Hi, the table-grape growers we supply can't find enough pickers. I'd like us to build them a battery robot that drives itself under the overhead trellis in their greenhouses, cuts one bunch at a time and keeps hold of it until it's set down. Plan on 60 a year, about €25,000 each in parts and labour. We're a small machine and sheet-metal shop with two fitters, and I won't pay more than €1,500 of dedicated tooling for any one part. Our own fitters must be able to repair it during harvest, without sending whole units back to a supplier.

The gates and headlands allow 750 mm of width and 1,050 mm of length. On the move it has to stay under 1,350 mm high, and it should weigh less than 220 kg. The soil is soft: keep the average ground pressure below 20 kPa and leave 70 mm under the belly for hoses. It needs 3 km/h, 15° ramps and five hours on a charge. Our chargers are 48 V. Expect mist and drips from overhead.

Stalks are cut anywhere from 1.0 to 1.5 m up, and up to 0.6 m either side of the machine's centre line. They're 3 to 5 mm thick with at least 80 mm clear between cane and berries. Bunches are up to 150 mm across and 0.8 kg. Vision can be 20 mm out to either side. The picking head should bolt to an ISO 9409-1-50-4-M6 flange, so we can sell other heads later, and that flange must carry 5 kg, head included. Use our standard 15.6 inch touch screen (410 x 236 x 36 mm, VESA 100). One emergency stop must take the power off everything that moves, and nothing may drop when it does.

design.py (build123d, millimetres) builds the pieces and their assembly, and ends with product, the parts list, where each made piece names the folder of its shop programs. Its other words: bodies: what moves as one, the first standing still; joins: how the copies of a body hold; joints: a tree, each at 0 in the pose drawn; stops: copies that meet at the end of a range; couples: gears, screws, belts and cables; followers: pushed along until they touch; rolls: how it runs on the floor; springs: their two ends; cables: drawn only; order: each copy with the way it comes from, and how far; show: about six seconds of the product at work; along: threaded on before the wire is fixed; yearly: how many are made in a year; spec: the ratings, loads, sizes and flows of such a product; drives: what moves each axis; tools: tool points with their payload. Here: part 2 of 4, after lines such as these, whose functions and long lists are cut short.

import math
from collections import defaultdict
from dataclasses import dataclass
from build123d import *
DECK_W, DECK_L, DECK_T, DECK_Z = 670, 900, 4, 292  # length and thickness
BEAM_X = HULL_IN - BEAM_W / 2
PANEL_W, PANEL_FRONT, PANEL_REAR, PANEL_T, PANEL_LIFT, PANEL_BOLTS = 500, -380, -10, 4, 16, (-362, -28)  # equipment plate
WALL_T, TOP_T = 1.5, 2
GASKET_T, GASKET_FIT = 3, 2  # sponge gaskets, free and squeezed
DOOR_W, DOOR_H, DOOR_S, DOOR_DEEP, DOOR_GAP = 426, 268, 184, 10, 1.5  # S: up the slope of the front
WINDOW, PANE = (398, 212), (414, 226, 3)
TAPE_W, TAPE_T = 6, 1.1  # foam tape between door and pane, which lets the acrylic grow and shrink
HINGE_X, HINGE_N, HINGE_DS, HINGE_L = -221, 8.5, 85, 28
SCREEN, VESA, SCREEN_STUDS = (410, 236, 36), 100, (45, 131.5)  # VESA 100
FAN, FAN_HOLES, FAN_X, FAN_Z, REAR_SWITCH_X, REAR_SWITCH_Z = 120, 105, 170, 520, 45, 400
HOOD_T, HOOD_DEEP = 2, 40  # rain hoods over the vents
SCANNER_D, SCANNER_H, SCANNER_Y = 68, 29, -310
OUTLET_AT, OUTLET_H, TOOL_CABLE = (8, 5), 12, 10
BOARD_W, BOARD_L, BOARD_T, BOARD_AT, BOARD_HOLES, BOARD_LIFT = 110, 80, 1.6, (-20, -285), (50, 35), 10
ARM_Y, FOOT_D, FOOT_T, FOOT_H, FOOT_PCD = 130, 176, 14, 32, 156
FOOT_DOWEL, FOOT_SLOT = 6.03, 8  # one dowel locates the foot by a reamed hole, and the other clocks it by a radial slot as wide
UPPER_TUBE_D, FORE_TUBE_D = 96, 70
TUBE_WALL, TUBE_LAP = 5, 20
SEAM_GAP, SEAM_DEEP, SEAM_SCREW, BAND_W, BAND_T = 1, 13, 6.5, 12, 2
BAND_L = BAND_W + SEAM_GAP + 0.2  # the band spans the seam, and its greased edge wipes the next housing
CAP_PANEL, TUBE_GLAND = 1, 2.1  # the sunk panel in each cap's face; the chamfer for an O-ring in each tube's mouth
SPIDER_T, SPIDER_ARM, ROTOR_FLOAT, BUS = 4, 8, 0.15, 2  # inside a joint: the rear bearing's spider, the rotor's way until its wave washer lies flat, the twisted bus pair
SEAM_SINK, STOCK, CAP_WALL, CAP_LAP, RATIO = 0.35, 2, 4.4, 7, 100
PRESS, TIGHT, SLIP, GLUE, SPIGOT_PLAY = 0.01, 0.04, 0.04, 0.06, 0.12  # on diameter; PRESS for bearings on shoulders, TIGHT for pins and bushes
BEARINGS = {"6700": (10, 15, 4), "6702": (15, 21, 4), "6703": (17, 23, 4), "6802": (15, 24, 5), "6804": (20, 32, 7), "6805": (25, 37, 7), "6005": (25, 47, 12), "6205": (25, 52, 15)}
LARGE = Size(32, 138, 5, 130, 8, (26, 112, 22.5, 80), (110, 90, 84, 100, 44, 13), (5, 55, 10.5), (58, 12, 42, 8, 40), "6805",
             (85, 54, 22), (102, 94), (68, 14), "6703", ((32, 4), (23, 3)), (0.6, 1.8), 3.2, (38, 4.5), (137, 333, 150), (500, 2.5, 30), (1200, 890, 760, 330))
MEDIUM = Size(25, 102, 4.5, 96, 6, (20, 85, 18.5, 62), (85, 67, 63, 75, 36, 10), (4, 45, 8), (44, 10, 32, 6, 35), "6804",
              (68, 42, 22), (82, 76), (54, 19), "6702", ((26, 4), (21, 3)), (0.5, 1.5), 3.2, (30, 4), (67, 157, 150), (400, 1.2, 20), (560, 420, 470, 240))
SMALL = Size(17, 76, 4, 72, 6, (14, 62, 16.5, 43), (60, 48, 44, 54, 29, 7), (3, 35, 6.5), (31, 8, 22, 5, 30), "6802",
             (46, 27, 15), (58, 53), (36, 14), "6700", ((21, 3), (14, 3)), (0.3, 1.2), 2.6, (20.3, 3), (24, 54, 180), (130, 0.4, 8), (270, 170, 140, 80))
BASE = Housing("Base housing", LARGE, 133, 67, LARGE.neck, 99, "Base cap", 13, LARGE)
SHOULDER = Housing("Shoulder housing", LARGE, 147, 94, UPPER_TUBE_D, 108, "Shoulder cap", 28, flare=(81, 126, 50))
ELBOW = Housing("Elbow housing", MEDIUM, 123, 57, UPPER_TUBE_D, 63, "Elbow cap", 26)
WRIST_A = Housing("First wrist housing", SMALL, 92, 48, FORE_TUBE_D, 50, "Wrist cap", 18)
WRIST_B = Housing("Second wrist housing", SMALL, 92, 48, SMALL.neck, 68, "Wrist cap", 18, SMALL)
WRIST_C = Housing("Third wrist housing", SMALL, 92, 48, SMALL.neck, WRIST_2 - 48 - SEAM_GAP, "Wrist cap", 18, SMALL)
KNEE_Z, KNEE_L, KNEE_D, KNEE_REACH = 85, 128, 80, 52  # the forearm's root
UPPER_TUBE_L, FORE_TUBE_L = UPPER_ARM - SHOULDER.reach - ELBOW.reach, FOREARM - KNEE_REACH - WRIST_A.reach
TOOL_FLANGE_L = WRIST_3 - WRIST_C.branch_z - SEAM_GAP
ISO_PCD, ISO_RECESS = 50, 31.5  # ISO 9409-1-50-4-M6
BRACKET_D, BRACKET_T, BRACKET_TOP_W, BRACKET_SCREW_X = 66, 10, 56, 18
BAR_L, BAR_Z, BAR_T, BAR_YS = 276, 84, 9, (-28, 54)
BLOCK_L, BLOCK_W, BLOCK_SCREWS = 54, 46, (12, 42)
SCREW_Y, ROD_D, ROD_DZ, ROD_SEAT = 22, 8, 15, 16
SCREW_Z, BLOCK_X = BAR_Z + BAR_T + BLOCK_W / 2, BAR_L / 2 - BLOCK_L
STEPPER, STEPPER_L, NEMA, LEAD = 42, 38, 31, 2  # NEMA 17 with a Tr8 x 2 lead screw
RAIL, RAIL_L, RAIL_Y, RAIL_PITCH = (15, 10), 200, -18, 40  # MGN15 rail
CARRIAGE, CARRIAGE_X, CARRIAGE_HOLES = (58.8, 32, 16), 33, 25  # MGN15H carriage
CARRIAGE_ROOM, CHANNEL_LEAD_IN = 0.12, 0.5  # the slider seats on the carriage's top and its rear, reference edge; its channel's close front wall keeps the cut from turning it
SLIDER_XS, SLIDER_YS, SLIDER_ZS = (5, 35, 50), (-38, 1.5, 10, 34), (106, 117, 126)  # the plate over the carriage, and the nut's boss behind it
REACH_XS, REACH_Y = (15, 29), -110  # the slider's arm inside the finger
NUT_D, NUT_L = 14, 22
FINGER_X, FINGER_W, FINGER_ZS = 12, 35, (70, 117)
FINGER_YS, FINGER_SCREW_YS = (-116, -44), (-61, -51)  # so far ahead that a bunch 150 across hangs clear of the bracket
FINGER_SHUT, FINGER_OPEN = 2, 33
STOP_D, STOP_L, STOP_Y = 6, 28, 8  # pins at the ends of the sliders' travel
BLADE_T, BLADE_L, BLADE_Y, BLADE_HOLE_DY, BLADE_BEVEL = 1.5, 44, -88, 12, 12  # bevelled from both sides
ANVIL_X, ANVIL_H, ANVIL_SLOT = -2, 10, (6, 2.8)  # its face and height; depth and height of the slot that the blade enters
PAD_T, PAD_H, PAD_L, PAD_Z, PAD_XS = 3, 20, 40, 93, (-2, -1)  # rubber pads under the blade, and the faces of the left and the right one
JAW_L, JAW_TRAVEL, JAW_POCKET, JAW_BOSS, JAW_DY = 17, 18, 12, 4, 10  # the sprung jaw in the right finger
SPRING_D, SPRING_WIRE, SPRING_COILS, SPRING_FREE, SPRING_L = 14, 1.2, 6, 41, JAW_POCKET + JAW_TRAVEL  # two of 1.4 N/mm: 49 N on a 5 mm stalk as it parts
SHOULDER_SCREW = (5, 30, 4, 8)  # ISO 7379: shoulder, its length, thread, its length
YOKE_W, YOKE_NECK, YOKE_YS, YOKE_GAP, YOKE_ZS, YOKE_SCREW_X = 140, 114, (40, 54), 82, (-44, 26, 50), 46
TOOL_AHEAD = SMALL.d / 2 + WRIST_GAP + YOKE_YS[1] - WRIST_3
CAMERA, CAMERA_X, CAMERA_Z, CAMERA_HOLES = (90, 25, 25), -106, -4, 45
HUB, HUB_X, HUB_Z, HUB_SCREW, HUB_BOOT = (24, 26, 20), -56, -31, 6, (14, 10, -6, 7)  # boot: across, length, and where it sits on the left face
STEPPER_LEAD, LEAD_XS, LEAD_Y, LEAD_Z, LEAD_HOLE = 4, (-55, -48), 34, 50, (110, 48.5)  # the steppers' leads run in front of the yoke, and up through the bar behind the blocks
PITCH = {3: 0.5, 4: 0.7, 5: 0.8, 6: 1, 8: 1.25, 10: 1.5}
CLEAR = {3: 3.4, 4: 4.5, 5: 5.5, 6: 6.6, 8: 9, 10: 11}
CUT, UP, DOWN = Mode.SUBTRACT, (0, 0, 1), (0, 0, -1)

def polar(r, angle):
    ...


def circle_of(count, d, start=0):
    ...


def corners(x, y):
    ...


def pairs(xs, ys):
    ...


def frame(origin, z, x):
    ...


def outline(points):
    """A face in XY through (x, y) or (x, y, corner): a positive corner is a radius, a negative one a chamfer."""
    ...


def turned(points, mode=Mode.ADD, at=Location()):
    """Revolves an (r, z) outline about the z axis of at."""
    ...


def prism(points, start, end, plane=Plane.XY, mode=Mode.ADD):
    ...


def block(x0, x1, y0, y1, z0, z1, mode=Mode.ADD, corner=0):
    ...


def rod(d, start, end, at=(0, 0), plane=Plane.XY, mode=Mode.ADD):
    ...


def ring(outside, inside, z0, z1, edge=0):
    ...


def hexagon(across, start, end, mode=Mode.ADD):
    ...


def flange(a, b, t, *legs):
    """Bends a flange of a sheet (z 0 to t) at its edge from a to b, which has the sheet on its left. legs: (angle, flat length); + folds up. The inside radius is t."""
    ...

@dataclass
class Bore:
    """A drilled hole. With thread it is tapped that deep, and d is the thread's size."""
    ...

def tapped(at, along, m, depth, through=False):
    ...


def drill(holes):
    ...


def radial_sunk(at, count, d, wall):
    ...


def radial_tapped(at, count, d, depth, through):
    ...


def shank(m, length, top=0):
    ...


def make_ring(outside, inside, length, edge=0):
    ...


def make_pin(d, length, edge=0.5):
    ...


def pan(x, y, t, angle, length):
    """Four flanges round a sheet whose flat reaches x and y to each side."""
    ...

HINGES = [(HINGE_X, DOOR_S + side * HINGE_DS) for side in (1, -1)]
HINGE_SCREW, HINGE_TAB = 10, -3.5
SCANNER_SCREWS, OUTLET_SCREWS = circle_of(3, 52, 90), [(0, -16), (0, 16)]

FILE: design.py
def door_holes():
    return [Bore((-DOOR_W / 2, s - DOOR_S, HINGE_N + HINGE_TAB - DOOR_GAP - DOOR_DEEP + WALL_T), (1, 0, 0), CLEAR[3], WALL_T) for _, s in HINGES]


def make_screen_door():
    with BuildPart() as p:
        pan(DOOR_W / 2 - 2 * WALL_T, DOOR_H / 2 - 2 * WALL_T, WALL_T, -90, DOOR_DEEP - 2 * WALL_T)
        block(-WINDOW[0] / 2, WINDOW[0] / 2, -WINDOW[1] / 2, WINDOW[1] / 2, 0, WALL_T, CUT, corner=4)
        drill(door_holes())
    return p.part


def make_door_pane():
    with BuildPart() as p:
        block(-PANE[0] / 2, PANE[0] / 2, -PANE[1] / 2, PANE[1] / 2, 0, PANE[2], corner=4)
    return p.part


def make_pane_tape():
    x, y = PANE[0] / 2, PANE[1] / 2
    with BuildPart() as p:
        block(-x, x, -y, y, 0, TAPE_T, corner=4)
        block(TAPE_W - x, x - TAPE_W, TAPE_W - y, y - TAPE_W, 0, TAPE_T, CUT)
    return p.part


HINGE_REACH = -DOOR_W / 2 - HINGE_X
HINGE_FIXED_HOLES = [tapped((0, side * HINGE_SCREW, -HINGE_N), UP, 3, 6) for side in (1, -1)]
HINGE_LEAF_HOLES = [tapped((HINGE_REACH, 0, HINGE_TAB), (-1, 0, 0), 3, 5.3)]


def make_hinge_block():
    """The pin lies along y."""
    with BuildPart() as p:
        for start, end in ((-HINGE_L / 2, -6.2), (6.2, HINGE_L / 2)):
            prism([(-5.2, -HINGE_N), (5.2, -HINGE_N), (5.2, 5.2, 5), (-5.2, 5.2, 5)], start, end, Plane.XZ)
        block(-5.2, 5.2, -HINGE_L / 2, HINGE_L / 2, -HINGE_N, 1.5 - HINGE_N)
        rod(3, -HINGE_L / 2, HINGE_L / 2, plane=Plane.XZ)
        drill(HINGE_FIXED_HOLES)
    return p.part


def make_hinge_leaf():
    with BuildPart() as p:
        rod(9.6, -6, 6, plane=Plane.XZ)
        block(0, HINGE_REACH, -6, 6, -6.5, 0)
        rod(3.1, -6, 6, plane=Plane.XZ, mode=CUT)
        drill(HINGE_LEAF_HOLES)
    return p.part


SCREEN_HOLES = [tapped((x, y, -SCREEN[2]), UP, 4, 8) for x, y in corners(VESA / 2, VESA / 2)]
SCREEN_PLUGS = [(x, -40, -SCREEN[2] - 8) for x in (-130, 130)]


def make_screen():
    with BuildPart() as p:
        block(-SCREEN[0] / 2, SCREEN[0] / 2, -SCREEN[1] / 2, SCREEN[1] / 2, -SCREEN[2], 0, corner=6)
        block(-172, 172, -82, 82, -1.5, 0, CUT)
        for x, y, z in SCREEN_PLUGS:
            block(x - 10, x + 10, y - 6, y + 6, z, -SCREEN[2])
        drill(SCREEN_HOLES)
    return p.part


SCREEN_BRACKET_T = 2


def make_screen_bracket():
    t, x, y = SCREEN_BRACKET_T, VESA / 2 + 15, SCREEN[1] / 2 + 1
    with BuildPart() as p:
        block(-x, x, -y, y, 0, t)
        legs = ((90, SCREEN[2] + GASKET_FIT - 3 * t), (-90, 14))
        flange((-x, -y), (x, -y), t, *legs)
        flange((x, y), (-x, y), t, *legs)
        with Locations(*corners(VESA / 2, VESA / 2), *corners(*SCREEN_STUDS)):
            Hole(CLEAR[4] / 2)
    return p.part


DEVICE_L = 42  # length of a panel device behind the panel


def panel_device(head):
    """A 22 mm panel device with its thread M22 x 1 below z = 0."""
    turned([*head, (11, 0), (11, -22), (9.5, -22), (9.5, -DEVICE_L), (0, -DEVICE_L)])


def make_push_button():
    with BuildPart() as p:
        panel_device([(0, 9), (11.5, 9, 1.5), (11.5, 6), (12.5, 6), (12.5, 8), (14.5, 8, -1), (14.5, 0)])
    return p.part


def make_stop_button():
    with BuildPart() as p:
        panel_device([(0, 25), (11, 25), (11, 26), (19.5, 25, 3), (19.5, 15), (11, 12), (11, 7), (14.5, 7, -1), (14.5, 0)])
    return p.part


def make_isolator():
    with BuildPart() as p:
        panel_device([(0, 12), (24, 12, 3), (24, 0)])
        block(-22, 22, -5, 5, 12, 30, corner=4)
    return p.part


def make_charge_socket():
    with BuildPart() as p:
        panel_device([(0, 18), (14, 18, 2), (14, 5), (17, 5), (17, 0)])
    return p.part


VENT_HOLES = [tapped((x, y, 0), UP, 4, 10) for x, y in corners(FAN_HOLES / 2, FAN_HOLES / 2)]
FAN_T, FAN_PLUG = 25, (FAN / 2 - 7, -36, 25)


def make_fan():
    with BuildPart() as p:
        block(-FAN / 2, FAN / 2, -FAN / 2, FAN / 2, 0, FAN_T, corner=5)
        rod(FAN - 6, 0, FAN_T, mode=CUT)
        rod(42, 2, FAN_T)
        block(-FAN / 2, FAN / 2, -3, 3, FAN_T - 2, FAN_T)
        with Locations(*[Rot(0, 0, 360 * k / 7) * Pos(36, 0, 12) * Rot(35, 0, 0) for k in range(7)]):
            Box(36, 22, 1.5)
        drill(VENT_HOLES)
    return p.part


def make_air_filter():
    with BuildPart() as p:
        block(-FAN / 2, FAN / 2, -FAN / 2, FAN / 2, 0, 14, corner=5)
        block(-47, 47, -47, 47, 0, 10, CUT)
        with Locations((0, 0, 12)):
            with GridLocations(0, 12, 1, 8):
                Box(94, 8, 4, mode=CUT)
        drill(VENT_HOLES)
    return p.part


def make_rain_hood():
    """Open only downward"""
    with BuildPart() as p:
        block(-FAN / 2, FAN / 2, -FAN / 2, FAN / 2, 0, HOOD_T, corner=5)
        prism([(-50, 0), (52, 0), (30, HOOD_DEEP, 12), (-50, HOOD_DEEP)], -47.5, 47.5, Plane.YZ)
        prism([(-51, HOOD_T), (-46, HOOD_T), (-46, 0), (46, 0), (46, 7), (29, HOOD_DEEP - 1.5, 10.5), (-51, HOOD_DEEP - 1.5)], -46, 46, Plane.YZ, CUT)
        with Locations(*corners(FAN_HOLES / 2, FAN_HOLES / 2)):
            Hole(CLEAR[4] / 2)
    return p.part


SCANNER_HOLES = [tapped((x, y, 0), UP, 3, 6) for x, y in SCANNER_SCREWS]


def make_scanner():
    r = SCANNER_D / 2
    with BuildPart() as p:
        turned([(0, -8), (13, -8), (13, 0), (r, 0), (r, 17, 2), (r - 3, 18), (r - 3, SCANNER_H, 2), (0, SCANNER_H)])
        drill(SCANNER_HOLES)
    return p.part


OUTLET_HOLES = [tapped((x, y, 0), UP, 3, 6) for x, y in OUTLET_SCREWS]
OUTLET_REACH = 34


def make_cable_outlet():
    """Right-angle bulkhead plug of the tool cable."""
    with BuildPart() as p:
        turned([(0, -12), (10, -12), (10, 0), (23, 0), (23, 25, 13), (0, 25)])
        rod(20, 0, OUTLET_REACH, (0, OUTLET_H), Plane.YZ)
        drill(OUTLET_HOLES)
    return p.part


# ---------------------------------------------------------------- electrical gear
@dataclass(frozen=True)
class Unit:
    """A bought unit on two screws M4, with its plugs in rows along y on its top"""

    at: tuple
    size: tuple
    plugs: tuple
    bought: str
    finish: str
    grams: int
    fins: bool = False
    floor: float = DECK_Z + PANEL_LIFT + PANEL_T

    screws = property(lambda u: [(u.at[0], u.at[1] + side * (u.size[1] / 2 + 6)) for side in (1, -1)])

    def plug(u, name):
        k, rows = u.plugs.index(name), 1 + (len(u.plugs) > 7)
        count = -(-len(u.plugs) // rows)
        x = u.size[0] / 2 - 11 - 26 * (k // count) if u.size[0] > 30 else 0
        return x, (k % count - (count - 1) / 2) * u.size[1] / count, u.size[2] + 8


TERMINALS = ("24 V in", "relay", "board", "screen", "scanner", "arm logic", "cutter", "right track", "converter", "computer", "switched in", "left track", "arm", "contactor", "minus", "plus")
CONTACTOR, TRACK_DRIVE = "DC contactor 80 V 150 A, coil 24 V, with mirror contact", "servo drive 48 V 20 A, 60 A peak, soft start, brake output, RS-485"
GEAR = {
    "Vision computer": Unit((-175, -283), (130, 110, 52), ("screen", "scanner", "board", "cutter", "camera", "arm", "supply"), "fanless vision computer 24 V 40 W, Ethernet, USB 3, RS-485", "black", 1200, True),
    "Cutter controller": Unit((55, -290), (30, 100, 76), ("bus", "steppers", "supply"), "two-axis stepper controller 24 to 70 V, 2 A a phase, stall detection, RS-485", "black", 300),
    "Converter": Unit((150, -283), (150, 100, 40), ("out", "in"), "DC-DC converter 48 V to 24 V 350 W", "aluminium", 950, True),
    "Arm controller": Unit((-130, -125), (220, 140, 75), ("computer", "stop", "logic", "supply", "arm"), "six-axis arm controller 48 V 40 A with soft start and brake chopper, logic 24 V", "dark grey paint", 3200, True),
    "Fuse holder": Unit((20, -150), (30, 100, 35), ("out", "in"), "fuse holder with ANL fuse 80 A 80 V", "black plastic", 160),
    "Charge fuse": Unit((20, -50), (24, 44, 25), ("battery", "socket"), "two-pole fuse terminal with blade fuse 25 A 80 V", "black plastic", 40),
    "Contactor": Unit((75, -75), (48, 75, 70), ("out", "coil", "in"), CONTACTOR, "black plastic", 430),
    "Second contactor": Unit((75, -175), (48, 75, 70), ("out", "coil", "in"), CONTACTOR, "black plastic", 430),
    "Safety relay": Unit((130, -125), (23, 100, 90), ("stop", "supply", "second coil", "reset", "arm", "first coil"), "two-channel safety relay 24 V with feedback loop", "yellow plastic", 220),
    "Terminal block": Unit((205, -125), (60, 150, 40), TERMINALS, "fused distribution terminals 48 V 150 A and 24 V 20 A", "grey plastic", 600),
    "Left track drive": Unit((-222, ARM_Y), (56, 150, 100), ("supply", "encoder", "motor", "bus"), TRACK_DRIVE, "black", 750, True, DECK_Z),
    "Right track drive": Unit((222, ARM_Y), (56, 150, 100), ("supply", "encoder", "motor", "bus"), TRACK_DRIVE, "black", 750, True, DECK_Z),
}


def make_unit(name):
    u = GEAR[name]
    x, y, z = u.size[0] / 2, u.size[1] / 2, u.size[2]
    with BuildPart() as p:
        block(-x, x, -y, y, 0, z, corner=3)
        block(-min(x - 3, 20), min(x - 3, 20), -y - 12, y + 12, 0, 2, corner=3)
        with Locations((0, y + 6), (0, -y - 6)):
            Hole(CLEAR[4] / 2)
        if u.fins:
            with Locations(*[(k, 0, z) for k in range(int(-x) + 8, int(x) - 24, 10)]):
                Box(5, 2 * y, 20, mode=CUT)
        with Locations(*[Pos(0, 0, -4) * Pos(*u.plug(each)) for each in u.plugs]):
            Box(14, 14, 8)
    return p.part


BOARD_SCREWS = [(BOARD_AT[0] + x, BOARD_AT[1] + y) for x, y in corners(*BOARD_HOLES)]


def equipment_plate_holes():
    return [tapped((x, y, PANEL_T), DOWN, 4, PANEL_T, True) for u in GEAR.values() if u.floor > DECK_Z for x, y in u.screws] + [
        tapped((x, y, PANEL_T), DOWN, 3, PANEL_T, True) for x, y in BOARD_SCREWS]


def make_equipment_plate():
    with BuildPart() as p:
        block(-PANEL_W / 2, PANEL_W / 2, PANEL_FRONT, PANEL_REAR, 0, PANEL_T, corner=10)
        with Locations(*[(side * BEAM_X, y) for side in (1, -1) for y in PANEL_BOLTS]):
            Hole(CLEAR[8] / 2)
        drill(equipment_plate_holes())
    return p.part


def make_plate_spacer():
    return make_ring(20, CLEAR[8], PANEL_LIFT, 0.3)


BOARD_PLUGS = {"supply": (-30, 30), "fan": (-8, 30), "buttons": (22, 30), "computer": (-28, -30), "left drive": (0, -30), "right drive": (28, -30)}


def make_interface_board():
    with BuildPart() as p:
        block(-BOARD_W / 2, BOARD_W / 2, -BOARD_L / 2, BOARD_L / 2, 0, BOARD_T)
        with Locations(*corners(*BOARD_HOLES)):
            Hole(1.6)
    return p.part


# ---------------------------------------------------------------- arm: housings
def branch_frame(z, reach):
    """At the end of a branch, looking out of it; its x runs along the barrel."""
    return frame((reach, 0, z), (1, 0, 0), UP)


def branch_end(h):
    return h.reach if h.takes else h.reach + TUBE_LAP


def spigot_d(tube_d):
    return tube_d - 2 * TUBE_WALL + 1


def tube_screws(tube_d):
    return 8 if tube_d > 80 else 6


def cone(h, less, end, d):
    """The flared branch, smaller by less all round, up to where it has the diameter d."""
    z, wide, start = h.flare
    rims = [(0, z, wide - 2 * less), (start, z, wide - 2 * less), (end, h.branch_z, d)]
    return Solid.make_loft([Wire.make_circle(across / 2, Plane((x, 0, at), x_dir=(0, 0, -1), z_dir=(1, 0, 0))) for x, at, across in rims], ruled=True)


def blend(p, d, radius=3):
    """Rounds the crease between a barrel of diameter d and its branch."""
    crease = [e for e in p.edges() if e.geom_type not in (GeomType.LINE, GeomType.CIRCLE) and abs(math.hypot((e @ 0.5).X, (e @ 0.5).Y) - d / 2) < 0.01]
    fillet(crease, radius)


def housing_skin(h):
    """The casting's outside, with stock on its three ends."""
    with BuildPart() as p:
        rod(h.size.d, -STOCK, h.length + STOCK, plane=Plane.XY.rotated((0, 0, 180)))
        if h.flare:
            add(cone(h, 0, h.reach, h.branch_d))
        rod(h.branch_d, h.reach if h.flare else 0, branch_end(h) + STOCK, (0, h.branch_z), Plane.YZ)
        blend(p, h.size.d)
    return p.part


def tube_room(d, reach, past):
    end = reach + TUBE_LAP + STOCK + past
    return [(0, 0), (d / 2 - 6, 0), (d / 2 - 6, reach - 14), (d / 2 - 11, reach - 5), (d / 2 - 11, end), (0, end)]


def housing_room(h, past=0):
    """The casting's cored inside, running past its ends."""
    j, start, end = h.size, -STOCK - past, h.length + STOCK + past
    with BuildPart() as p:
        if h.takes:
            rod(h.takes.socket - 2 * STOCK, 0, h.reach + STOCK + past, (0, h.branch_z), Plane.YZ)
        elif h.flare:
            add(cone(h, 7, h.reach - 5, h.branch_d - 22))
            rod(h.branch_d - 22, h.reach - 5, branch_end(h) + STOCK + past, (0, h.branch_z), Plane.YZ)
        else:
            turned(tube_room(h.branch_d, h.reach, past), at=branch_frame(h.branch_z, 0))
        rod(j.d, start, j.z_spline + STOCK, mode=CUT)
        seat, pilot, bore = j.roller[1] / 2 - STOCK, j.spline[1] / 2 - STOCK, j.bore / 2 - STOCK
        turned([(0, start), (seat, start), (seat, j.roller[2] - STOCK, 3), (pilot, j.roller[2] - STOCK), (pilot, j.z_spline + STOCK), (bore, j.z_spline + STOCK, 3), (bore, end), (0, end)],
               at=Rot(0, 0, 180))
        if h.takes or h.flare:
            blend(p, j.d, 2.5)
    return p.part


def cut_socket(j, at):
    """The end that takes a joint's output flange, and the seam band outside it. at lies on the end, looking out."""
    r, out = j.socket / 2, j.neck / 2 + 1
    turned([(0, -SEAM_DEEP), (r, -SEAM_DEEP), (r, 0, -0.5), (out - 2.5, 0), (out - 2.5, -BAND_W), (out, -BAND_W), (out, STOCK), (0, STOCK)], CUT, at)


def socket_holes(j, at):
    return radial_sunk(at * Pos(0, 0, -SEAM_SCREW), j.seam_screws, j.neck - 3, 4)


def cut_spigot(tube_d, at):
    """The end over which a tube slides. at lies on the tube's shoulder, looking out."""
    r, out = (spigot_d(tube_d) - SPIGOT_PLAY) / 2, tube_d / 2 + 1
    turned([(0, TUBE_LAP), (r, TUBE_LAP, -0.5), (r, 0), (out, 0), (out, TUBE_LAP + STOCK), (0, TUBE_LAP + STOCK)], CUT, at)


def spigot_holes(tube_d, at):
    return radial_tapped(at * Pos(0, 0, TUBE_LAP / 2), tube_screws(tube_d), spigot_d(tube_d) - SPIGOT_PLAY, 6.5, True)


def spline_spots(j):
    return circle_of(12, j.spline[3], 30)


def housing_holes(h):
    j, at = h.size, branch_frame(h.branch_z, h.reach)
    ring_holes = [Bore((x, y, j.roller[2]), UP, CLEAR[j.spline_screw[0]], j.z_spline - j.roller[2]) for x, y in spline_spots(j)]
    return ring_holes + (socket_holes(h.takes, at) if h.takes else spigot_holes(h.branch_d, at))


CAP_SEAT = 8


def housing(h):
    """Output bearing from the front and gear from the rear are clamped to the ring between them."""
    j = h.size
    seat, pilot, bore, out = (j.roller[1] + 0.02) / 2, (j.spline[1] + 0.02) / 2, j.bore / 2, j.d / 2 + 5
    with BuildPart() as p:
        add(housing_skin(h))
        add(housing_room(h, 1), mode=CUT)
        turned([(0, -STOCK), (out, -STOCK), (out, 0), (seat, 0, -0.5), (seat, j.roller[2]), (pilot, j.roller[2]), (pilot, j.z_spline), (bore, j.z_spline),
                (bore, h.length - CAP_SEAT), (bore + 0.5, h.length - CAP_SEAT), (bore + 0.5, h.length, -0.8), (out, h.length), (out, h.length + STOCK), (0, h.length + STOCK)],
               CUT, Rot(0, 0, 180))
        at = branch_frame(h.branch_z, h.reach)
        cut_socket(h.takes, at) if h.takes else cut_spigot(h.branch_d, at)
        drill(housing_holes(h))
    return p.part


def make_base_housing():
    return housing(BASE)


def make_shoulder_housing():
    return housing(SHOULDER)


def make_elbow_housing():
    return housing(ELBOW)


def make_first_wrist_housing():
    return housing(WRIST_A)


def make_second_wrist_housing():
    return housing(WRIST_B)


def make_third_wrist_housing():
    return housing(WRIST_C)


KNEE_SOCKET = frame((0, 0, 0), DOWN, (1, 0, 0))


def forearm_root_skin():
    with BuildPart() as p:
        turned([(0, -STOCK), (MEDIUM.neck / 2, -STOCK), (MEDIUM.neck / 2, 20, 30), (KNEE_D / 2, 40, 20), (KNEE_D / 2, KNEE_L + 5, 10), (10, KNEE_L + 8, 100), (0, KNEE_L + 8)], at=Rot(0, 0, 180))
        rod(FORE_TUBE_D, 0, KNEE_REACH + TUBE_LAP + STOCK, (0, KNEE_Z), Plane.YZ)
        blend(p, KNEE_D)
    return p.part


def forearm_root_room(past=0):
    r = MEDIUM.socket / 2 - STOCK
    with BuildPart() as p:
        turned([(0, -STOCK - past), (r, -STOCK - past), (r, 20), (KNEE_D / 2 - 5, 38), (KNEE_D / 2 - 5, KNEE_L + 1, 5), (0, KNEE_L + 1)], at=Rot(0, 0, 180))
        turned(tube_room(FORE_TUBE_D, KNEE_REACH, past), at=branch_frame(KNEE_Z, 0))
    return p.part


def forearm_root_holes():
    return socket_holes(MEDIUM, KNEE_SOCKET) + spigot_holes(FORE_TUBE_D, branch_frame(KNEE_Z, KNEE_REACH))


def make_forearm_root():
    with BuildPart() as p:
        add(forearm_root_skin())
        add(forearm_root_room(1), mode=CUT)
        cut_socket(MEDIUM, KNEE_SOCKET)
        cut_spigot(FORE_TUBE_D, branch_frame(KNEE_Z, KNEE_REACH))
        drill(forearm_root_holes())
    return p.part


def tube_rings(length):
    return [Pos(0, 0, z) for z in (TUBE_LAP / 2, length - TUBE_LAP / 2)]


def arm_tube_holes(d, length):
    return [h for at in tube_rings(length) for h in radial_sunk(at, tube_screws(d), d, TUBE_WALL - 0.5)]


def arm_tube(d, length):
    seat, bore, deep = spigot_d(d) / 2, d / 2 - TUBE_WALL, TUBE_LAP + 2
    with BuildPart() as p:
        turned([(seat, 0, -TUBE_GLAND), (d / 2, 0, -0.5), (d / 2, length, -0.5), (seat, length, -TUBE_GLAND), (seat, length - deep), (bore, length - deep), (bore, deep), (seat, deep)])
        drill(arm_tube_holes(d, length))
    return p.part


def make_upper_arm_tube():
    return arm_tube(UPPER_TUBE_D, UPPER_TUBE_L)


def make_forearm_tube():
    return arm_tube(FORE_TUBE_D, FORE_TUBE_L)


def foot_holes():
    return socket_holes(LARGE, Pos(0, 0, FOOT_H)) + [Bore((x, y, FOOT_T), DOWN, CLEAR[8], FOOT_T) for x, y in circle_of(4, FOOT_PCD, 45)] + [
        Bore((-FOOT_PCD / 2, 0, FOOT_T), DOWN, FOOT_DOWEL, FOOT_T, ream=True)]


def make_arm_foot():
    j = LARGE
    with BuildPart() as p:
        turned([(22, 0, -0.5), (FOOT_D / 2, 0, -0.5), (FOOT_D / 2, FOOT_T, -1.5), (j.neck / 2, FOOT_T, 2), (j.neck / 2, FOOT_H), (j.socket / 2 - 4, FOOT_H),
                (j.socket / 2 - 4, 6), (22, 6, -0.5)])
        cut_socket(j, Pos(0, 0, FOOT_H))
        with BuildSketch():
            with Locations((FOOT_PCD / 2, 0)):
                SlotOverall(FOOT_SLOT, FOOT_DOWEL)
        extrude(amount=FOOT_T, mode=CUT)
        drill(foot_holes())
    return p.part


TOOL_SOCKET = Pos(0, 0, TOOL_FLANGE_L)
DOWEL_AT = polar(ISO_PCD / 2, 45)


def tool_flange_holes():
    return socket_holes(SMALL, TOOL_SOCKET) + [tapped((x, y, 0), UP, 6, 12) for x, y in circle_of(4, ISO_PCD)] + [Bore((*DOWEL_AT, 0), UP, 6 - TIGHT / 2, 10, False, ream=True)]


def make_tool_flange():
    """Face to ISO 9409-1-50-4-M6 at z = 0."""
    j = SMALL
    with BuildPart() as p:
        turned([(0, 6), (ISO_RECESS / 2, 6), (ISO_RECESS / 2, 0, -0.5), (j.neck / 2, 0, 3), (j.neck / 2, TOOL_FLANGE_L), (j.socket / 2 - 3, TOOL_FLANGE_L),
                (j.socket / 2 - 3, 18), (0, 18)])
        cut_socket(j, TOOL_SOCKET)
        drill(tool_flange_holes())
    return p.part


PILLAR_ANGLE = 60


def pillar_spots(j):
    return circle_of(3, j.can[1], PILLAR_ANGLE)


def groove_d(j):
    return j.bore - 1.5


def cap_holes(h):
    return [Bore((x, y, h.cap_l - CAP_PANEL), DOWN, CLEAR[3], CAP_WALL - CAP_PANEL, sink=6.8) for x, y in pillar_spots(h.size)]


def cap(h):
    j, top = h.size, h.cap_l
    spigot, inside, groove, panel = j.bore / 2 + 0.45, j.bore / 2 - 2, groove_d(j) / 2, j.can[1] / 2 + 5.5
    with BuildPart() as p:
        turned([(0, top - CAP_PANEL), (panel, top - CAP_PANEL), (panel + CAP_PANEL, top), (j.d / 2, top, 3), (j.d / 2, 0, -0.4), (spigot, 0), (spigot, -2.5), (groove, -2.5), (groove, -4.5),
                (spigot, -4.5), (spigot, -CAP_LAP, -0.5), (inside, -CAP_LAP), (inside, top - CAP_WALL), (0, top - CAP_WALL)])
        drill(cap_holes(h))
    return p.part


def make_base_cap():
    return cap(BASE)


def make_shoulder_cap():
    return cap(SHOULDER)


def make_elbow_cap():
    return cap(ELBOW)


def make_wrist_cap():
    return cap(WRIST_A)


def band_size(j):
    """Outside and bore. The bore is 1.5 to 3 per cent under its seat, so that the band grips."""
    return j.neck - 3 + 2 * BAND_T, math.floor(0.985 * (j.neck - 3))


def make_seam_band(j):
    return make_ring(*band_size(j), BAND_L)


def make_strap(d, width):
    """Hook-and-loop strap round a link, with an eye for the tool cable toward +x."""
    with BuildPart() as p:
        rod(d + 4, -width / 2, width / 2)
        rod(TOOL_CABLE + 4.5, -width / 2, width / 2, (strap_eye(d), 0))
        rod(d, -width / 2, width / 2, mode=CUT)
        rod(TOOL_CABLE + 0.5, -width / 2, width / 2, (strap_eye(d), 0), mode=CUT)
    return p.part


def strap_eye(d):
    return d / 2 + TOOL_CABLE / 2 + 2


# ---------------------------------------------------------------- arm: inside a joint
FLANGE_FLOOR, FLANGE_LIP, PILOT_LAP, FLAT, BRAKE_FLANGE = -7, 2, 4, 0.5, 2
FLANGE_END = -SEAM_GAP - SEAM_DEEP
FLAT_ROOM = 0.1  # at each flat of a rotor shaft: its round centres the hubs, and retaining compound fills this room in the wave generator


def boss_spots(j):
    return circle_of(6, j.boss[2])


def output_flange_holes(j):
    return [Bore((x, y, FLANGE_FLOOR), UP, CLEAR[j.boss[3]], -FLANGE_FLOOR) for x, y in boss_spots(j)] + radial_tapped(
        Pos(0, 0, -SEAM_GAP - SEAM_SCREW), j.seam_screws, j.socket - SPIGOT_PLAY, 7.5, False)


def make_output_flange(j):
    """Its pilot runs through the output bearing and on into the flexspline's boss, and so centres the one on the other."""
    r, pilot, land, tip = (j.socket - SPIGOT_PLAY) / 2, (j.roller[0] - 0.02) / 2, j.roller[3] / 2 - 1, j.roller[2] + PILOT_LAP
    bore, lip = (j.tube + SLIP) / 2, FLANGE_FLOOR + FLANGE_LIP  # the hollow shaft is bonded in, against the lip
    with BuildPart() as p:
        turned([(bore, tip, -0.3), (pilot, tip, -0.5), (pilot, 0), (land, 0), (land, -SEAM_GAP), (r, -SEAM_GAP, -0.3), (r, FLANGE_END, -0.8), (r - 12, FLANGE_END, -0.5),
                (r - 12, FLANGE_FLOOR), (j.tube / 2 - 1, FLANGE_FLOOR, -0.8), (j.tube / 2 - 1, lip), (bore, lip)])
        drill(output_flange_holes(j))
    return p.part


def hollow_shaft_ends(j):
    return FLANGE_FLOOR + FLANGE_LIP, j.z_drive


HOLLOW_LEAD = 0.3
ROTOR_RING, OUTPUT_RING = (1, 4), (4.5, 7.5)  # where the encoder rings start and end behind the brake
ROTOR_RING_PRESS, OUTPUT_RING_PRESS = 0.03, 0.02  # their seats over the rings' H6 bores


def ring_ends(j, which):
    return [j.z_rings + z for z in which]

def output_ring_seat(j):
    """The (r, z) outline of the hollow shaft where it rises under its encoder ring."""
    (start, end), r, seat = ring_ends(j, OUTPUT_RING), (j.tube + PRESS) / 2, (j.tube + OUTPUT_RING_PRESS) / 2
    return [(r, start - HOLLOW_LEAD), (seat, start), (seat, end), (r, end + HOLLOW_LEAD)]


def make_hollow_shaft(j):
    """Ground for its seal, its encoder ring and its rear bearing."""
    (start, end), r, bore = hollow_shaft_ends(j), (j.tube + PRESS) / 2, j.tube / 2 - 1
    with BuildPart() as p:
        turned([(bore, start), (r, start, -HOLLOW_LEAD), *output_ring_seat(j), (r, end, -HOLLOW_LEAD), (bore, end)])
    return p.part


def make_roller_outer(j):
    _, outside, width, between = j.roller
    m, _, deep = j.spline_screw
    with BuildPart() as p:
        turned([(between / 2 + 0.1, 0), (outside / 2, 0, -0.3), (outside / 2, width, -0.5), (between / 2 + 0.1, width), (between / 2 + 0.1, width / 2 + 2.1),
                (between / 2 + 2.2, width / 2), (between / 2 + 0.1, width / 2 - 2.1)])
        drill([Bore((x, y, 0), UP, CLEAR[m], width, recess=(1.5 * m + 1.5, deep)) for x, y in spline_spots(j)])
    return p.part


def make_roller_inner(j):
    bore, _, width, between = j.roller
    with BuildPart() as p:
        turned([(bore / 2, 0, -0.3), (between / 2, 0), (between / 2, width / 2 - 2), (between / 2 + 2, width / 2), (between / 2, width / 2 + 2), (between / 2, width), (bore / 2, width)])
        drill([Bore((x, y, 0), UP, CLEAR[j.boss[3]], width) for x, y in boss_spots(j)])
    return p.part


def make_circular_spline(j):
    outside, pilot, teeth, _, z, width = j.spline
    with BuildPart() as p:
        turned([(teeth / 2, z - 2), (pilot / 2, z - 2, -0.3), (pilot / 2, z), (outside / 2, z), (outside / 2, z + width, -0.3), (teeth / 2, z + width)])
        drill([Bore((x, y, z), UP, CLEAR[j.spline_screw[0]], width) for x, y in spline_spots(j)])
    return p.part


def flexspline_holes(j):
    return [tapped((x, y, j.roller[2]), UP, j.boss[3], j.boss[1], True) for x, y in boss_spots(j)]


def make_flexspline(j):
    r, z, boss = j.spline[2] / 2 - 0.1, j.roller[2], j.boss[0] / 2
    with BuildPart() as p:
        turned([(j.roller[0] / 2, z, -0.3), (boss, z), (boss, z + 1), (r, z + 1, 1.5), (r, j.z_can), (r - 0.6, j.z_can), (r - 0.6, z + 1.6, 0.9), (boss, z + 1.6),
                (boss, z + j.boss[1]), (j.roller[0] / 2, z + j.boss[1])])
        drill(flexspline_holes(j))
    return p.part


def flat_bore(j, z0, z1):
    """Fits the flatted ends of the rotor shaft."""
    r = (j.shaft - 1) / 2
    with BuildSketch(Plane.XY.offset(z0)) as bore:
        Circle(r)
        Rectangle(j.shaft - 1 - 2 * FLAT, 2 * r, mode=Mode.INTERSECT)
    extrude(bore.sketch, z1 - z0, mode=CUT)


def make_wave_generator(j):
    """Its hub holds the seal that runs on the hollow shaft."""
    r, z, (seat, width) = j.spline[2] / 2 - 0.8, j.z_spline, j.seals[1]
    with BuildPart() as p:
        turned([(0, z), (seat / 2, z), (seat / 2, z - width - 0.5, -0.3), (seat / 2 + 2.5, z - width - 0.5), (seat / 2 + 2.5, z), (r - 5, z), (r - 5, z + 1), (r - 2, z + 1), (r - 2, z),
                (r, z), (r, j.z_can), (0, j.z_can)])
        flat_bore(j, z, j.z_can)
    return p.part


def rotor_shaft_flats(j):
    return (j.z_spline, j.z_can), (j.z_brake - 1, j.z_rings + ROTOR_RING[1])


def rotor_flat(j):
    return (j.shaft - 1) / 2 - FLAT - FLAT_ROOM


def make_rotor_shaft(j):
    (start, wave), (brake, end) = rotor_shaft_flats(j)
    tip, seat, body, bore = (j.shaft - 1 - SLIP) / 2, (j.shaft + PRESS) / 2, (j.shaft + 3 - GLUE) / 2, j.tube / 2 + 0.5
    flat, shoulder, ring_seat = rotor_flat(j), j.z_rings + ROTOR_RING[0], (j.ring_bore + ROTOR_RING_PRESS) / 2
    with BuildPart() as p:
        turned([(bore, start), (tip, start, -0.3), (tip, wave), (seat, wave, -0.3), (seat, j.z_collar), (body, j.z_collar), (body, j.z_plate - 2), (seat, j.z_plate - 2),
                (seat, brake, -0.3), (tip, brake), (tip, shoulder), (ring_seat, shoulder), (ring_seat, end, -0.3), (bore, end)])
        for z0, z1 in rotor_shaft_flats(j):
            block(flat, flat + 3, -tip, tip, z0, z1, CUT)
            block(-flat - 3, -flat, -tip, tip, z0, z1, CUT)
    return p.part


def motor_housing_holes(j):
    m, length, deep = j.spline_screw
    return [tapped((x, y, j.z_can), UP, m, deep + length - j.z_can + 1.5 * PITCH[m]) for x, y in spline_spots(j)] + [
        tapped((x, y, j.z_plate), DOWN, 3, 8) for x, y in pillar_spots(j)]


def make_motor_housing(j):
    z, seat, stator, pilot = j.z_can, (BEARINGS[j.bearing][1] - PRESS) / 2, (j.motor[0] + GLUE) / 2, (j.spline[0] + 0.03) / 2
    step, seal = z + 2 * j.spline_screw[0] + 4, j.seals[0][0] / 2
    with BuildPart() as p:
        turned([(seal, z + 0.5, -0.3), (j.spline[2] / 2 + 1, z + 0.5), (j.spline[2] / 2 + 1, z), (pilot, z), (pilot, z - 2, -0.3), (pilot + 2, z - 2, -0.3), (pilot + 2, step, -0.5),
                (j.can[0] / 2, step), (j.can[0] / 2, j.z_plate, -0.3), (stator, j.z_plate, -0.4), (stator, j.z_stator), (stator - 2, j.z_stator), (stator - 2, j.z_collar),
                (seat, j.z_collar, -0.3), (seat, j.z_bearing), (seal, j.z_bearing)])
        drill(motor_housing_holes(j))
    return p.part


LEAD_ANGLE, BRAKE_LEAD_ANGLE = 240, 120


def plate_holes(j, z, t):
    return [Bore((x, y, z + t), DOWN, CLEAR[3], t) for x, y in pillar_spots(j)] + [Bore((*polar(j.lead[0], LEAD_ANGLE), z + t), DOWN, j.lead[1] + 1, t + 2)]


def end_plate_holes(j):
    return plate_holes(j, j.z_plate, j.z_brake - j.z_plate)


def make_end_plate(j):
    """The rotor's rear bearing slides in it, against a wave washer. The floor behind the washer takes the wave generator's thrust."""
    z, seat, spigot = j.z_plate, (BEARINGS[j.bearing][1] + 0.02) / 2, (j.motor[0] + 0.02) / 2
    floor = z - 2 + BEARINGS[j.bearing][2] + j.washer_room
    with BuildPart() as p:
        turned([(seat, z - 2, -0.3), (spigot, z - 2, -0.3), (spigot, z), (j.can[0] / 2, z), (j.can[0] / 2, j.z_brake, -0.3), (seat - 2.5, j.z_brake), (seat - 2.5, floor), (seat, floor)])
        drill(end_plate_holes(j))
    return p.part


def make_wave_washer(j):
    t, seat = j.washer[0], BEARINGS[j.bearing][1] / 2
    rise = (j.washer_room + 0.4 - t) / 2
    rims = [Edge.make_spline([Vector(*polar(r, a), rise * (1 + math.cos(math.radians(3 * a))) - 0.2) for a in range(0, 360, 15)], periodic=True) for r in (seat - 2.5, seat - 0.3)]
    with BuildPart() as p:
        add(Solid.extrude(Face.make_surface_from_curves(*rims), (0, 0, t)))
    return p.part


def make_lead_bush(j):
    """Lines the motor lead's way through the end plate and the brake's flange."""
    with BuildPart() as p:
        ring(j.lead[1] + 1 - GLUE, j.lead[1] + 0.1, j.z_plate - 2.5, j.z_brake + BRAKE_FLANGE + 0.5)
    return p.part


def make_stator(j):
    outside, rotor, length = j.motor
    with BuildPart() as p:
        ring(outside, rotor + 1, j.z_stator, j.z_stator + length, 0.3)
        with Locations(Pos(0, 0, j.z_stator + length / 2)):
            with PolarLocations(rotor / 2 + 1, 12):
                Box(4, 2, length, mode=CUT)
    return p.part


def make_rotor(j):
    with BuildPart() as p:
        ring(j.motor[1], j.shaft + 3, j.z_stator, j.z_stator + j.motor[2], 0.3)
    return p.part


def make_brake(j):
    z, r, bore = j.z_brake, j.brake[0] / 2, j.shaft / 2 + 0.5
    with BuildPart() as p:
        turned([(bore, z), (j.can[0] / 2, z), (j.can[0] / 2, z + BRAKE_FLANGE), (r, z + BRAKE_FLANGE), (r, j.z_rings, -0.5), (bore, j.z_rings),
                (bore, z + 4.1), (r - 2, z + 4.1), (r - 2, z + 0.9), (bore, z + 0.9)])
        drill(plate_holes(j, z, BRAKE_FLANGE))
    return p.part


def make_brake_disc(j):
    with BuildPart() as p:
        rod(j.brake[0] - 5, j.z_brake + 1, j.z_brake + 4)
        flat_bore(j, j.z_brake + 1, j.z_brake + 4)
    return p.part


def spider_hub(j):
    return BEARINGS[j.tail][1] / 2 + 2.5


def make_rotor_encoder(j):
    with BuildPart() as p:
        ring(2 * spider_hub(j) + 7, j.ring_bore, *ring_ends(j, ROTOR_RING), 0.2)
    return p.part


def make_output_encoder(j):
    with BuildPart() as p:
        ring(2 * spider_hub(j), j.tube, *ring_ends(j, OUTPUT_RING), 0.3)
    return p.part


def spider_holes(j):
    return [Bore((0, 0, SPIDER_T), DOWN, BEARINGS[j.tail][1] - PRESS, SPIDER_T, ream=True)] + [Bore((x, y, SPIDER_T), DOWN, CLEAR[3], SPIDER_T) for x, y in pillar_spots(j)]


def make_bearing_spider(j):
    """Carries the hollow shaft's rear bearing beside the encoder rings, and leads the drive's heat into the pillars and the cap."""
    with BuildPart() as p:
        with BuildSketch():
            Circle(spider_hub(j))
            with PolarLocations(j.can[1] / 4, 3, PILLAR_ANGLE):
                SlotCenterToCenter(j.can[1] / 2, SPIDER_ARM)
        extrude(amount=SPIDER_T)
        drill(spider_holes(j))
    return p.part


SOCKET_H, BEND = 7, 3.1  # BEND: a lead's radius, in diameters


def socket_z(j):
    return j.z_drive + BOARD_T + 4


def branch_r(j):
    """Where the wires to the branch pass between the motor housing and the cap's spigot."""
    return j.bore / 2 - 2.15 - j.wire / 2


def through_r(j):
    return j.tube / 2 + 3.1


def motor_leads(j):
    """The stator's and the brake's lead: angle, radius, diameter, and where it starts."""
    return (LEAD_ANGLE, *j.lead, j.z_stator + j.motor[2]), (BRAKE_LEAD_ANGLE, j.brake[0] / 2 - 2.5, 2, j.z_rings)


def make_joint_drive(j):
    """All four keyed sockets stand on the face toward the cap. The leads come up through the middle and through three notches in the rim."""
    z, top, rim, branch = j.z_drive, j.z_drive + BOARD_T, j.bore / 2 - 2.5, branch_r(j) - BEND * j.wire
    with BuildPart() as p:
        ring(2 * rim, j.tube + 3, z, top)
        drill([Bore((x, y, z), UP, 3.2, BOARD_T) for x, y in pillar_spots(j)])
        block(branch_r(j) - 1.5 * j.wire, rim, -6, 6, z, top, CUT)
        block(branch - 8, branch, -5.5, 5.5, top, top + SOCKET_H)
        with Locations(Rot(0, 0, PILLAR_ANGLE) * Pos(through_r(j) + 4, 0, top + SOCKET_H / 2)):
            Box(8, 11, SOCKET_H)
        for angle, r, d, _ in motor_leads(j):
            with Locations(Rot(0, 0, angle) * Pos(r - d + rim / 2, d / 2, z)):
                Box(rim, 3 * d, 2 * BOARD_T, mode=CUT)
            with Locations(Rot(0, 0, angle) * Pos(r, BEND * d + 3, top + SOCKET_H / 2)):
                Box(d + 4, 6, SOCKET_H)
        block(spider_hub(j) + 0.5, spider_hub(j) + 3.5, -3, 3, j.z_rings + 4.5, z)  # read heads of both rings
        with Locations(*[Rot(0, 0, PILLAR_ANGLE + a) * Pos(share * j.can[1], 0, top + 1) for a in (120, 240) for share in (0.2, 0.285, 0.37)]):
            Box(4, 5, 2)  # power transistors, over two of the spider's arms
        with Locations(Rot(0, 0, 330) * Pos(0.33 * j.bore, 0, top + 0.75)):
            Box(7, 7, 1.5)  # controller
        for a in (30, 90):
            rod(6, top, top + SOCKET_H, polar(0.36 * j.bore, a))  # link capacitors
        if j is MEDIUM:
            with Locations(Rot(0, 0, 210) * Pos(0.33 * j.bore, 0, top + 3)):
                Box(12, 5, 6)  # fuse of the wrists' thinner wires
    return p.part


# ---------------------------------------------------------------- tool
BAR_TOP = BAR_Z + BAR_T
YOKE_SCREW_Y, BLOCK_FOOT = 38, 9.5
STOP_XS = [side * (SLIDER_XS[1] + FINGER_OPEN + STOP_D / 2) for side in (-1, 0, 1)]
RAIL_SCREWS = [(k * RAIL_PITCH, 0) for k in range(-2, 3)]
BRACKET_SCREWS = [(x, TOOL_AHEAD - BRACKET_T / 2) for x in (-BRACKET_SCREW_X, 0, BRACKET_SCREW_X)]


def tool_bracket_holes():
    """The bracket's x and y are the tool's x and z; its z runs forward from the flange."""
    return [Bore((x, y, BRACKET_T), DOWN, CLEAR[6], BRACKET_T, recess=(11, 6)) for x, y in circle_of(4, ISO_PCD)] + [
        Bore((DOWEL_AT[0], -DOWEL_AT[1], BRACKET_T), DOWN, 6.03, BRACKET_T, ream=True)] + [
        tapped((x, BAR_Z, BRACKET_T / 2), (0, -1, 0), 5, 12) for x in (-BRACKET_SCREW_X, 0, BRACKET_SCREW_X)]


PLUG_STEM = 20


def make_tool_bracket():
    r = BRACKET_D / 2
    with BuildPart() as p:
        prism([(-r, -r, r), (r, -r, r), (r, 45, 40), (BRACKET_TOP_W / 2, 64, 40), (BRACKET_TOP_W / 2, BAR_Z), (-BRACKET_TOP_W / 2, BAR_Z), (-BRACKET_TOP_W / 2, 64, 40), (-r, 45, 40)], 0, BRACKET_T)
        rod(ISO_RECESS, 0, BRACKET_T, mode=CUT)
        drill(tool_bracket_holes())
    return p.part


def make_centring_plug():
    """Pressed through the bracket; its tip centres the tool in the flange's recess."""
    tight, slip = (ISO_RECESS + 0.08) / 2, (ISO_RECESS - 0.03) / 2
    with BuildPart() as p:
        turned([(0, -5), (slip, -5, -0.6), (slip, 0.5), (tight, 1), (tight, BRACKET_T), (19, BRACKET_T), (19, BRACKET_T + 3, -1), (PLUG_STEM / 2, BRACKET_T + 3, -1),
                (PLUG_STEM / 2, 2), (0, 2)])
    return p.part


def tool_bar_holes():
    down = BRACKET_SCREWS + [(side * YOKE_SCREW_X, YOKE_SCREW_Y) for side in (1, -1)]
    return [Bore((x, y, BAR_TOP), DOWN, CLEAR[5], BAR_T, recess=(9, 5.2)) for x, y in down] + [
        Bore((side * (BLOCK_X + x), SCREW_Y + y, BAR_TOP), DOWN, CLEAR[4], BAR_T) for side in (1, -1) for x in BLOCK_SCREWS for y in (-BLOCK_FOOT, BLOCK_FOOT)] + [
        Bore((x, STOP_Y, BAR_TOP), DOWN, STOP_D - TIGHT / 2, BAR_T, ream=True) for x in STOP_XS] + [tapped((x, RAIL_Y, BAR_TOP), DOWN, 3, BAR_T, True) for x, _ in RAIL_SCREWS] + [
        Bore((x, y, BAR_TOP), DOWN, 7, BAR_T) for x, y in pairs(LEAD_HOLE[:1], LEAD_HOLE[1:])]


def tool_bar_outline():
    (front, back), half = BAR_YS, BAR_L / 2
    return outline([(-half, front, 4), (half, front, 4), (half, back, 4), (-half, back, 4)])


def make_tool_bar():
    with BuildPart() as p:
        extrude(Pos(0, 0, BAR_Z) * tool_bar_outline(), BAR_T, dir=UP)
        drill(tool_bar_holes())
    return p.part


BLOCK_GROOVES, BLOCK_GROOVE = (-13, 0, 13), (4, 3)
NEMA_PILOT, NEMA_PILOT_DEEP, STEPPER_SCREW_SEAT = 22.1, 2.5, 23  # seat of a NEMA 17 motor


def side_block_holes():
    """The block's z is the lead screw's axis, from its inner face; its x points up."""
    return [Bore((x, y, 0), UP, CLEAR[3], BLOCK_L, recess=(6, STEPPER_SCREW_SEAT)) for x, y in corners(NEMA / 2, NEMA / 2)] + [
        Bore((side * ROD_DZ, 0, 0), UP, ROD_D - TIGHT, ROD_SEAT + 2, False, ream=True) for side in (1, -1)] + [Bore((0, 0, 0), UP, 10, BLOCK_L)] + [
        tapped((-BLOCK_W / 2, y, z), (1, 0, 0), 4, 8) for z in BLOCK_SCREWS for y in (-BLOCK_FOOT, BLOCK_FOOT)]


def side_block_outline():
    return outline([(x, y, 2) for x, y in corners(BLOCK_W / 2, BLOCK_W / 2)])


def make_side_block():
    half, (wide, deep) = BLOCK_W / 2, BLOCK_GROOVE
    with BuildPart() as p:
        extrude(side_block_outline(), BLOCK_L, dir=UP)
        with Locations(*[(x, side * half, BLOCK_L / 2) for x in BLOCK_GROOVES for side in (1, -1)]):
            Box(wide, 2 * deep, BLOCK_L, mode=CUT)
        rod(NEMA_PILOT, BLOCK_L - NEMA_PILOT_DEEP, BLOCK_L, mode=CUT)
        drill(side_block_holes())
    return p.part


STEPPER_HOLES = [tapped((x, y, 0), UP, 3, 5) for x, y in corners(NEMA / 2, NEMA / 2)]


def make_stepper():
    half = STEPPER / 2
    with BuildPart() as p:
        for z0, z1, edge in ((0, 9, -3), (9, STEPPER_L - 10, -6), (STEPPER_L - 10, STEPPER_L, -3)):
            prism([(x, y, edge) for x, y in corners(half, half)], z0, z1)
        rod(22, -2, 0)
        rod(8.1, -2, 20, mode=CUT)
        block(-6, 6, half, half + 9, STEPPER_L - 9, STEPPER_L - 1)
        drill(STEPPER_HOLES)
    return p.part


def make_lead_screw():
    return make_pin(8, BAR_L / 2 + 19.9 - 1)


def make_lead_nut():
    with BuildPart() as p:
        turned([(4.05, -NUT_L), (NUT_D / 2, -NUT_L, -0.5), (NUT_D / 2, 0), (9, 0), (9, 3), (4.05, 3)])
    return p.part


def rail_section(play=0):
    half = RAIL[0] / 2 + play
    side = [(half, 0), (half, 5.5), (half - 1.5, 7), (half, 8.5), (half, RAIL[1] + play)]
    return side + [(-y, z) for y, z in reversed(side)]


def make_rail():
    with BuildPart() as p:
        prism(rail_section(), -RAIL_L / 2, RAIL_L / 2, Plane.YZ)
        drill([Bore((x, y, RAIL[1]), DOWN, 3.5, RAIL[1], recess=(6, 4.5)) for x, y in RAIL_SCREWS])
    return p.part


CARRIAGE_SCREWS = corners(CARRIAGE_HOLES / 2, CARRIAGE_HOLES / 2)
CARRIAGE_THREADS = [tapped((x, y, CARRIAGE[2]), DOWN, 3, 4) for x, y in CARRIAGE_SCREWS]


def make_carriage():
    """Steel body between two end caps with wipers."""
    length, width, high = CARRIAGE
    with BuildPart() as p:
        block(-21.7, 21.7, -width / 2, width / 2, 4, high)
        block(-length / 2, length / 2, 0.4 - width / 2, width / 2 - 0.4, 4, high - 0.4)
        prism(rail_section(0.02), -length, length, Plane.YZ, CUT)
        drill(CARRIAGE_THREADS)
    return p.part


REACH_X, SLIDER_SCREW_SEAT = sum(REACH_XS) / 2, 3.3
CHANNEL_YS = (RAIL_Y - CARRIAGE[1] / 2 - CARRIAGE_ROOM, RAIL_Y + CARRIAGE[1] / 2)
BLADE_SCREW_YS = (BLADE_Y - BLADE_HOLE_DY, BLADE_Y + BLADE_HOLE_DY)


def slider_holes(side):
    """Sliders, fingers, anvil and yoke are drawn in the tool's frame."""
    low, top, _ = SLIDER_ZS
    return [Bore((side * CARRIAGE_X + x, RAIL_Y + y, top), DOWN, CLEAR[3], top - BAR_TOP - CARRIAGE[2], recess=(6, SLIDER_SCREW_SEAT)) for x, y in CARRIAGE_SCREWS] + [
        Bore((side * REACH_X, y, top), DOWN, CLEAR[4], top - low) for y in FINGER_SCREW_YS] + [tapped((side * REACH_X, y, top), DOWN, 4, top - low, True) for y in BLADE_SCREW_YS] + [
        Bore((side * SLIDER_XS[1], SCREW_Y, SCREW_Z), (-side, 0, 0), NUT_D - TIGHT, SLIDER_XS[1] - SLIDER_XS[0], ream=True)]


def slider_outline(side):
    (inner, boss, outer), (front, waist, _, back), (near, far) = SLIDER_XS, SLIDER_YS, REACH_XS
    return outline([(side * x, y, r) for x, y, r in ((inner, back, 3), (inner, front, 3), (near, front, 5.5), (near, REACH_Y, 2), (far, REACH_Y, 2), (far, front, 5.5),
                                                     (outer, front, 3), (outer, waist, 3), (boss, waist, 5.5), (boss, back, 3))])


def slider(side):
    """Straddles its carriage, and carries the cut from the blade or the anvil to the nut in metal."""
    low, top, boss = SLIDER_ZS
    with BuildPart() as p:
        extrude(Pos(0, 0, low) * slider_outline(side), boss - low, dir=UP)
        block(-BLOCK_X, BLOCK_X, REACH_Y, SLIDER_YS[2], top, boss, CUT)
        block(-BLOCK_X, BLOCK_X, *CHANNEL_YS, low, BAR_TOP + CARRIAGE[2], CUT)
        chamfer(p.edges(Select.LAST).filter_by(Axis.X).group_by(Axis.Z)[0].sort_by_distance((0, RAIL_Y, low))[:2], CHANNEL_LEAD_IN)
        drill(slider_holes(side))
    return p.part


def make_left_slider():
    return slider(-1)


def make_right_slider():
    return slider(1)


JAW_X = PAD_XS[1] + PAD_T
JAW_FLOOR, JAW_HEAD = JAW_X + JAW_L + JAW_TRAVEL, JAW_X + JAW_L - JAW_POCKET + JAW_BOSS + SHOULDER_SCREW[1]
JAW_SPRINGS, SPRING_BOSS = [(side * JAW_DY, 0) for side in (-1, 1)], SPRING_D - 2 * SPRING_WIRE - 1.1
JAW_AXIS = frame((0, BLADE_Y, PAD_Z), (1, 0, 0), (0, 1, 0))


def pad_outline(play=0):
    return [(y, z, 3 + play) for y, z in corners(PAD_L / 2 + play, PAD_H / 2 + play)]


def finger(side):
    """Hangs under its slider's arm. The left one has the fixed jaw, the right one the pocket of the sprung jaw."""
    (low, top), (tip, root), outer, jaw = FINGER_ZS, FINGER_YS, FINGER_X + FINGER_W, Plane(JAW_AXIS)
    with BuildPart() as p:
        prism([(side * FINGER_X, low + 8, 2), (side * (FINGER_X + 6), low, 2), (side * outer, low, 5), (side * outer, top - 19, 14), (side * (FINGER_X + 18), top, 6), (side * FINGER_X, top)],
              -root, -tip, Plane.XZ)
        prism([(side * (FINGER_X - 1), tip + 6), (side * (FINGER_X - 1), tip - 1), (side * (FINGER_X + 6), tip - 1)], low, top, mode=CUT)  # steers the stalk in
        prism([(side * (outer + 1), tip + 14), (side * (outer - 12), tip - 1), (side * (outer + 1), tip - 1)], low, top, mode=CUT)
        block(*sorted((side * (REACH_XS[0] - 0.15), side * (REACH_XS[1] + 0.15))), REACH_Y - 0.3, root, SLIDER_ZS[0], top, CUT)
        for y in FINGER_SCREW_YS:
            rod(5, SLIDER_ZS[0] - 9.5, SLIDER_ZS[0], (side * REACH_X, y), mode=CUT)  # for inserts M4
        if side < 0:
            prism(pad_outline(), -FINGER_X, PAD_XS[0] - PAD_T, jaw)
        else:
            prism(pad_outline(0.25), 0, JAW_FLOOR, jaw, CUT)
            for at in JAW_SPRINGS:
                rod(SPRING_BOSS, JAW_FLOOR - 3, JAW_FLOOR, at, jaw)
                rod(SHOULDER_SCREW[0] + 0.3, JAW_FLOOR - 3, JAW_HEAD, at, jaw, CUT)
                rod(10, JAW_HEAD, outer, at, jaw, CUT)
    return p.part


def make_left_finger():
    return finger(-1)


def make_right_finger():
    return finger(1)


def make_clamp_jaw():
    """Meets the stalk before the blade does, and gives way against its springs while the blade cuts. The pad is on z = 0"""
    floor = JAW_L - JAW_POCKET
    with BuildPart() as p:
        prism(pad_outline(), 0, JAW_L)
        for at in JAW_SPRINGS:
            rod(SPRING_D + 1, floor, JAW_L, at, mode=CUT)
            rod(SPRING_BOSS, floor, floor + JAW_BOSS, at)
            rod(5, 0, JAW_L, at, mode=CUT)  # for inserts M4
    return p.part


def make_clamp_spring():
    return make_ring(SPRING_D, SPRING_D - 2 * SPRING_WIRE, SPRING_L)


def make_shoulder_screw():
    d, length, m, thread = SHOULDER_SCREW
    with BuildPart() as p:
        turned([(0, 4), (4.5, 4, -0.4), (4.5, 0), (d / 2, 0), (d / 2, -length), *shank(m, length + thread, -length)])
        hexagon(2.5, 1.5, 4, CUT)
    return p.part


def make_finger_pad():
    """Its slots bite into the stalk and let the sap out"""
    with BuildPart() as p:
        prism(pad_outline(), 0, PAD_T)
        with BuildSketch():
            with GridLocations(0, 7, 1, 2):
                SlotOverall(PAD_L - 10, 3)
        extrude(amount=PAD_T, mode=CUT)
    return p.part


def blade_blank():
    with BuildSketch() as s:
        add(outline([(0, -BLADE_L / 2), (REACH_XS[1], -BLADE_L / 2, 3), (REACH_XS[1], BLADE_L / 2, 3), (0, BLADE_L / 2)]))
        with Locations(*[(REACH_X, y - BLADE_Y) for y in BLADE_SCREW_YS]):
            Circle(CLEAR[4] / 2, mode=CUT)
    return s.face()


def make_blade():
    """The edge lies along y at x = 0, midway between the faces, so that the stalk pushes the blade neither up nor down."""
    blank = blade_blank()
    with BuildPart() as p:
        extrude(blank, BLADE_T, dir=UP)
        for side in (1, -1):
            prism([(x, BLADE_T / 2 + side * z) for x, z in ((0, 0), polar(10, BLADE_BEVEL), (0, 4))], -BLADE_L, BLADE_L, Plane.XZ, CUT)
    return p.part


ANVIL_TOP = SLIDER_ZS[1] + (BLADE_T + ANVIL_H) / 2


def make_anvil():
    """The stalk lies across its two lips, and the blade passes through it into the slot between them"""
    seat, (deep, high), front, back = SLIDER_ZS[1], ANVIL_SLOT, BLADE_Y - BLADE_L / 2, BLADE_Y + BLADE_L / 2
    with BuildPart() as p:
        prism([(ANVIL_X, ANVIL_TOP - ANVIL_H), (ANVIL_X, ANVIL_TOP), (-REACH_XS[1], ANVIL_TOP, 2), (-REACH_XS[1], seat), (0.1 - FINGER_X, seat), (0.1 - FINGER_X, ANVIL_TOP - ANVIL_H)],
              -back, -front, Plane.XZ)
        block(ANVIL_X - deep, ANVIL_X, front, back, seat + (BLADE_T - high) / 2, seat + (BLADE_T + high) / 2, CUT)
        drill([Bore((-REACH_X, y, ANVIL_TOP), DOWN, CLEAR[4], ANVIL_TOP - seat) for y in BLADE_SCREW_YS])
    return p.part


CAMERA_SCREWS = [(CAMERA_X + side * CAMERA_HOLES / 2, CAMERA_Z) for side in (1, -1)]
HUB_SCREWS = [(HUB_X, HUB_Z + side * HUB_SCREW) for side in (1, -1)]
LEAD_CLIPS = [(x, z, 0) for x, z in zip(LEAD_XS, (12, 22))] + [(x, LEAD_Z, 90) for x in (-20, 30)]  # x, z and the lead's angle from upright
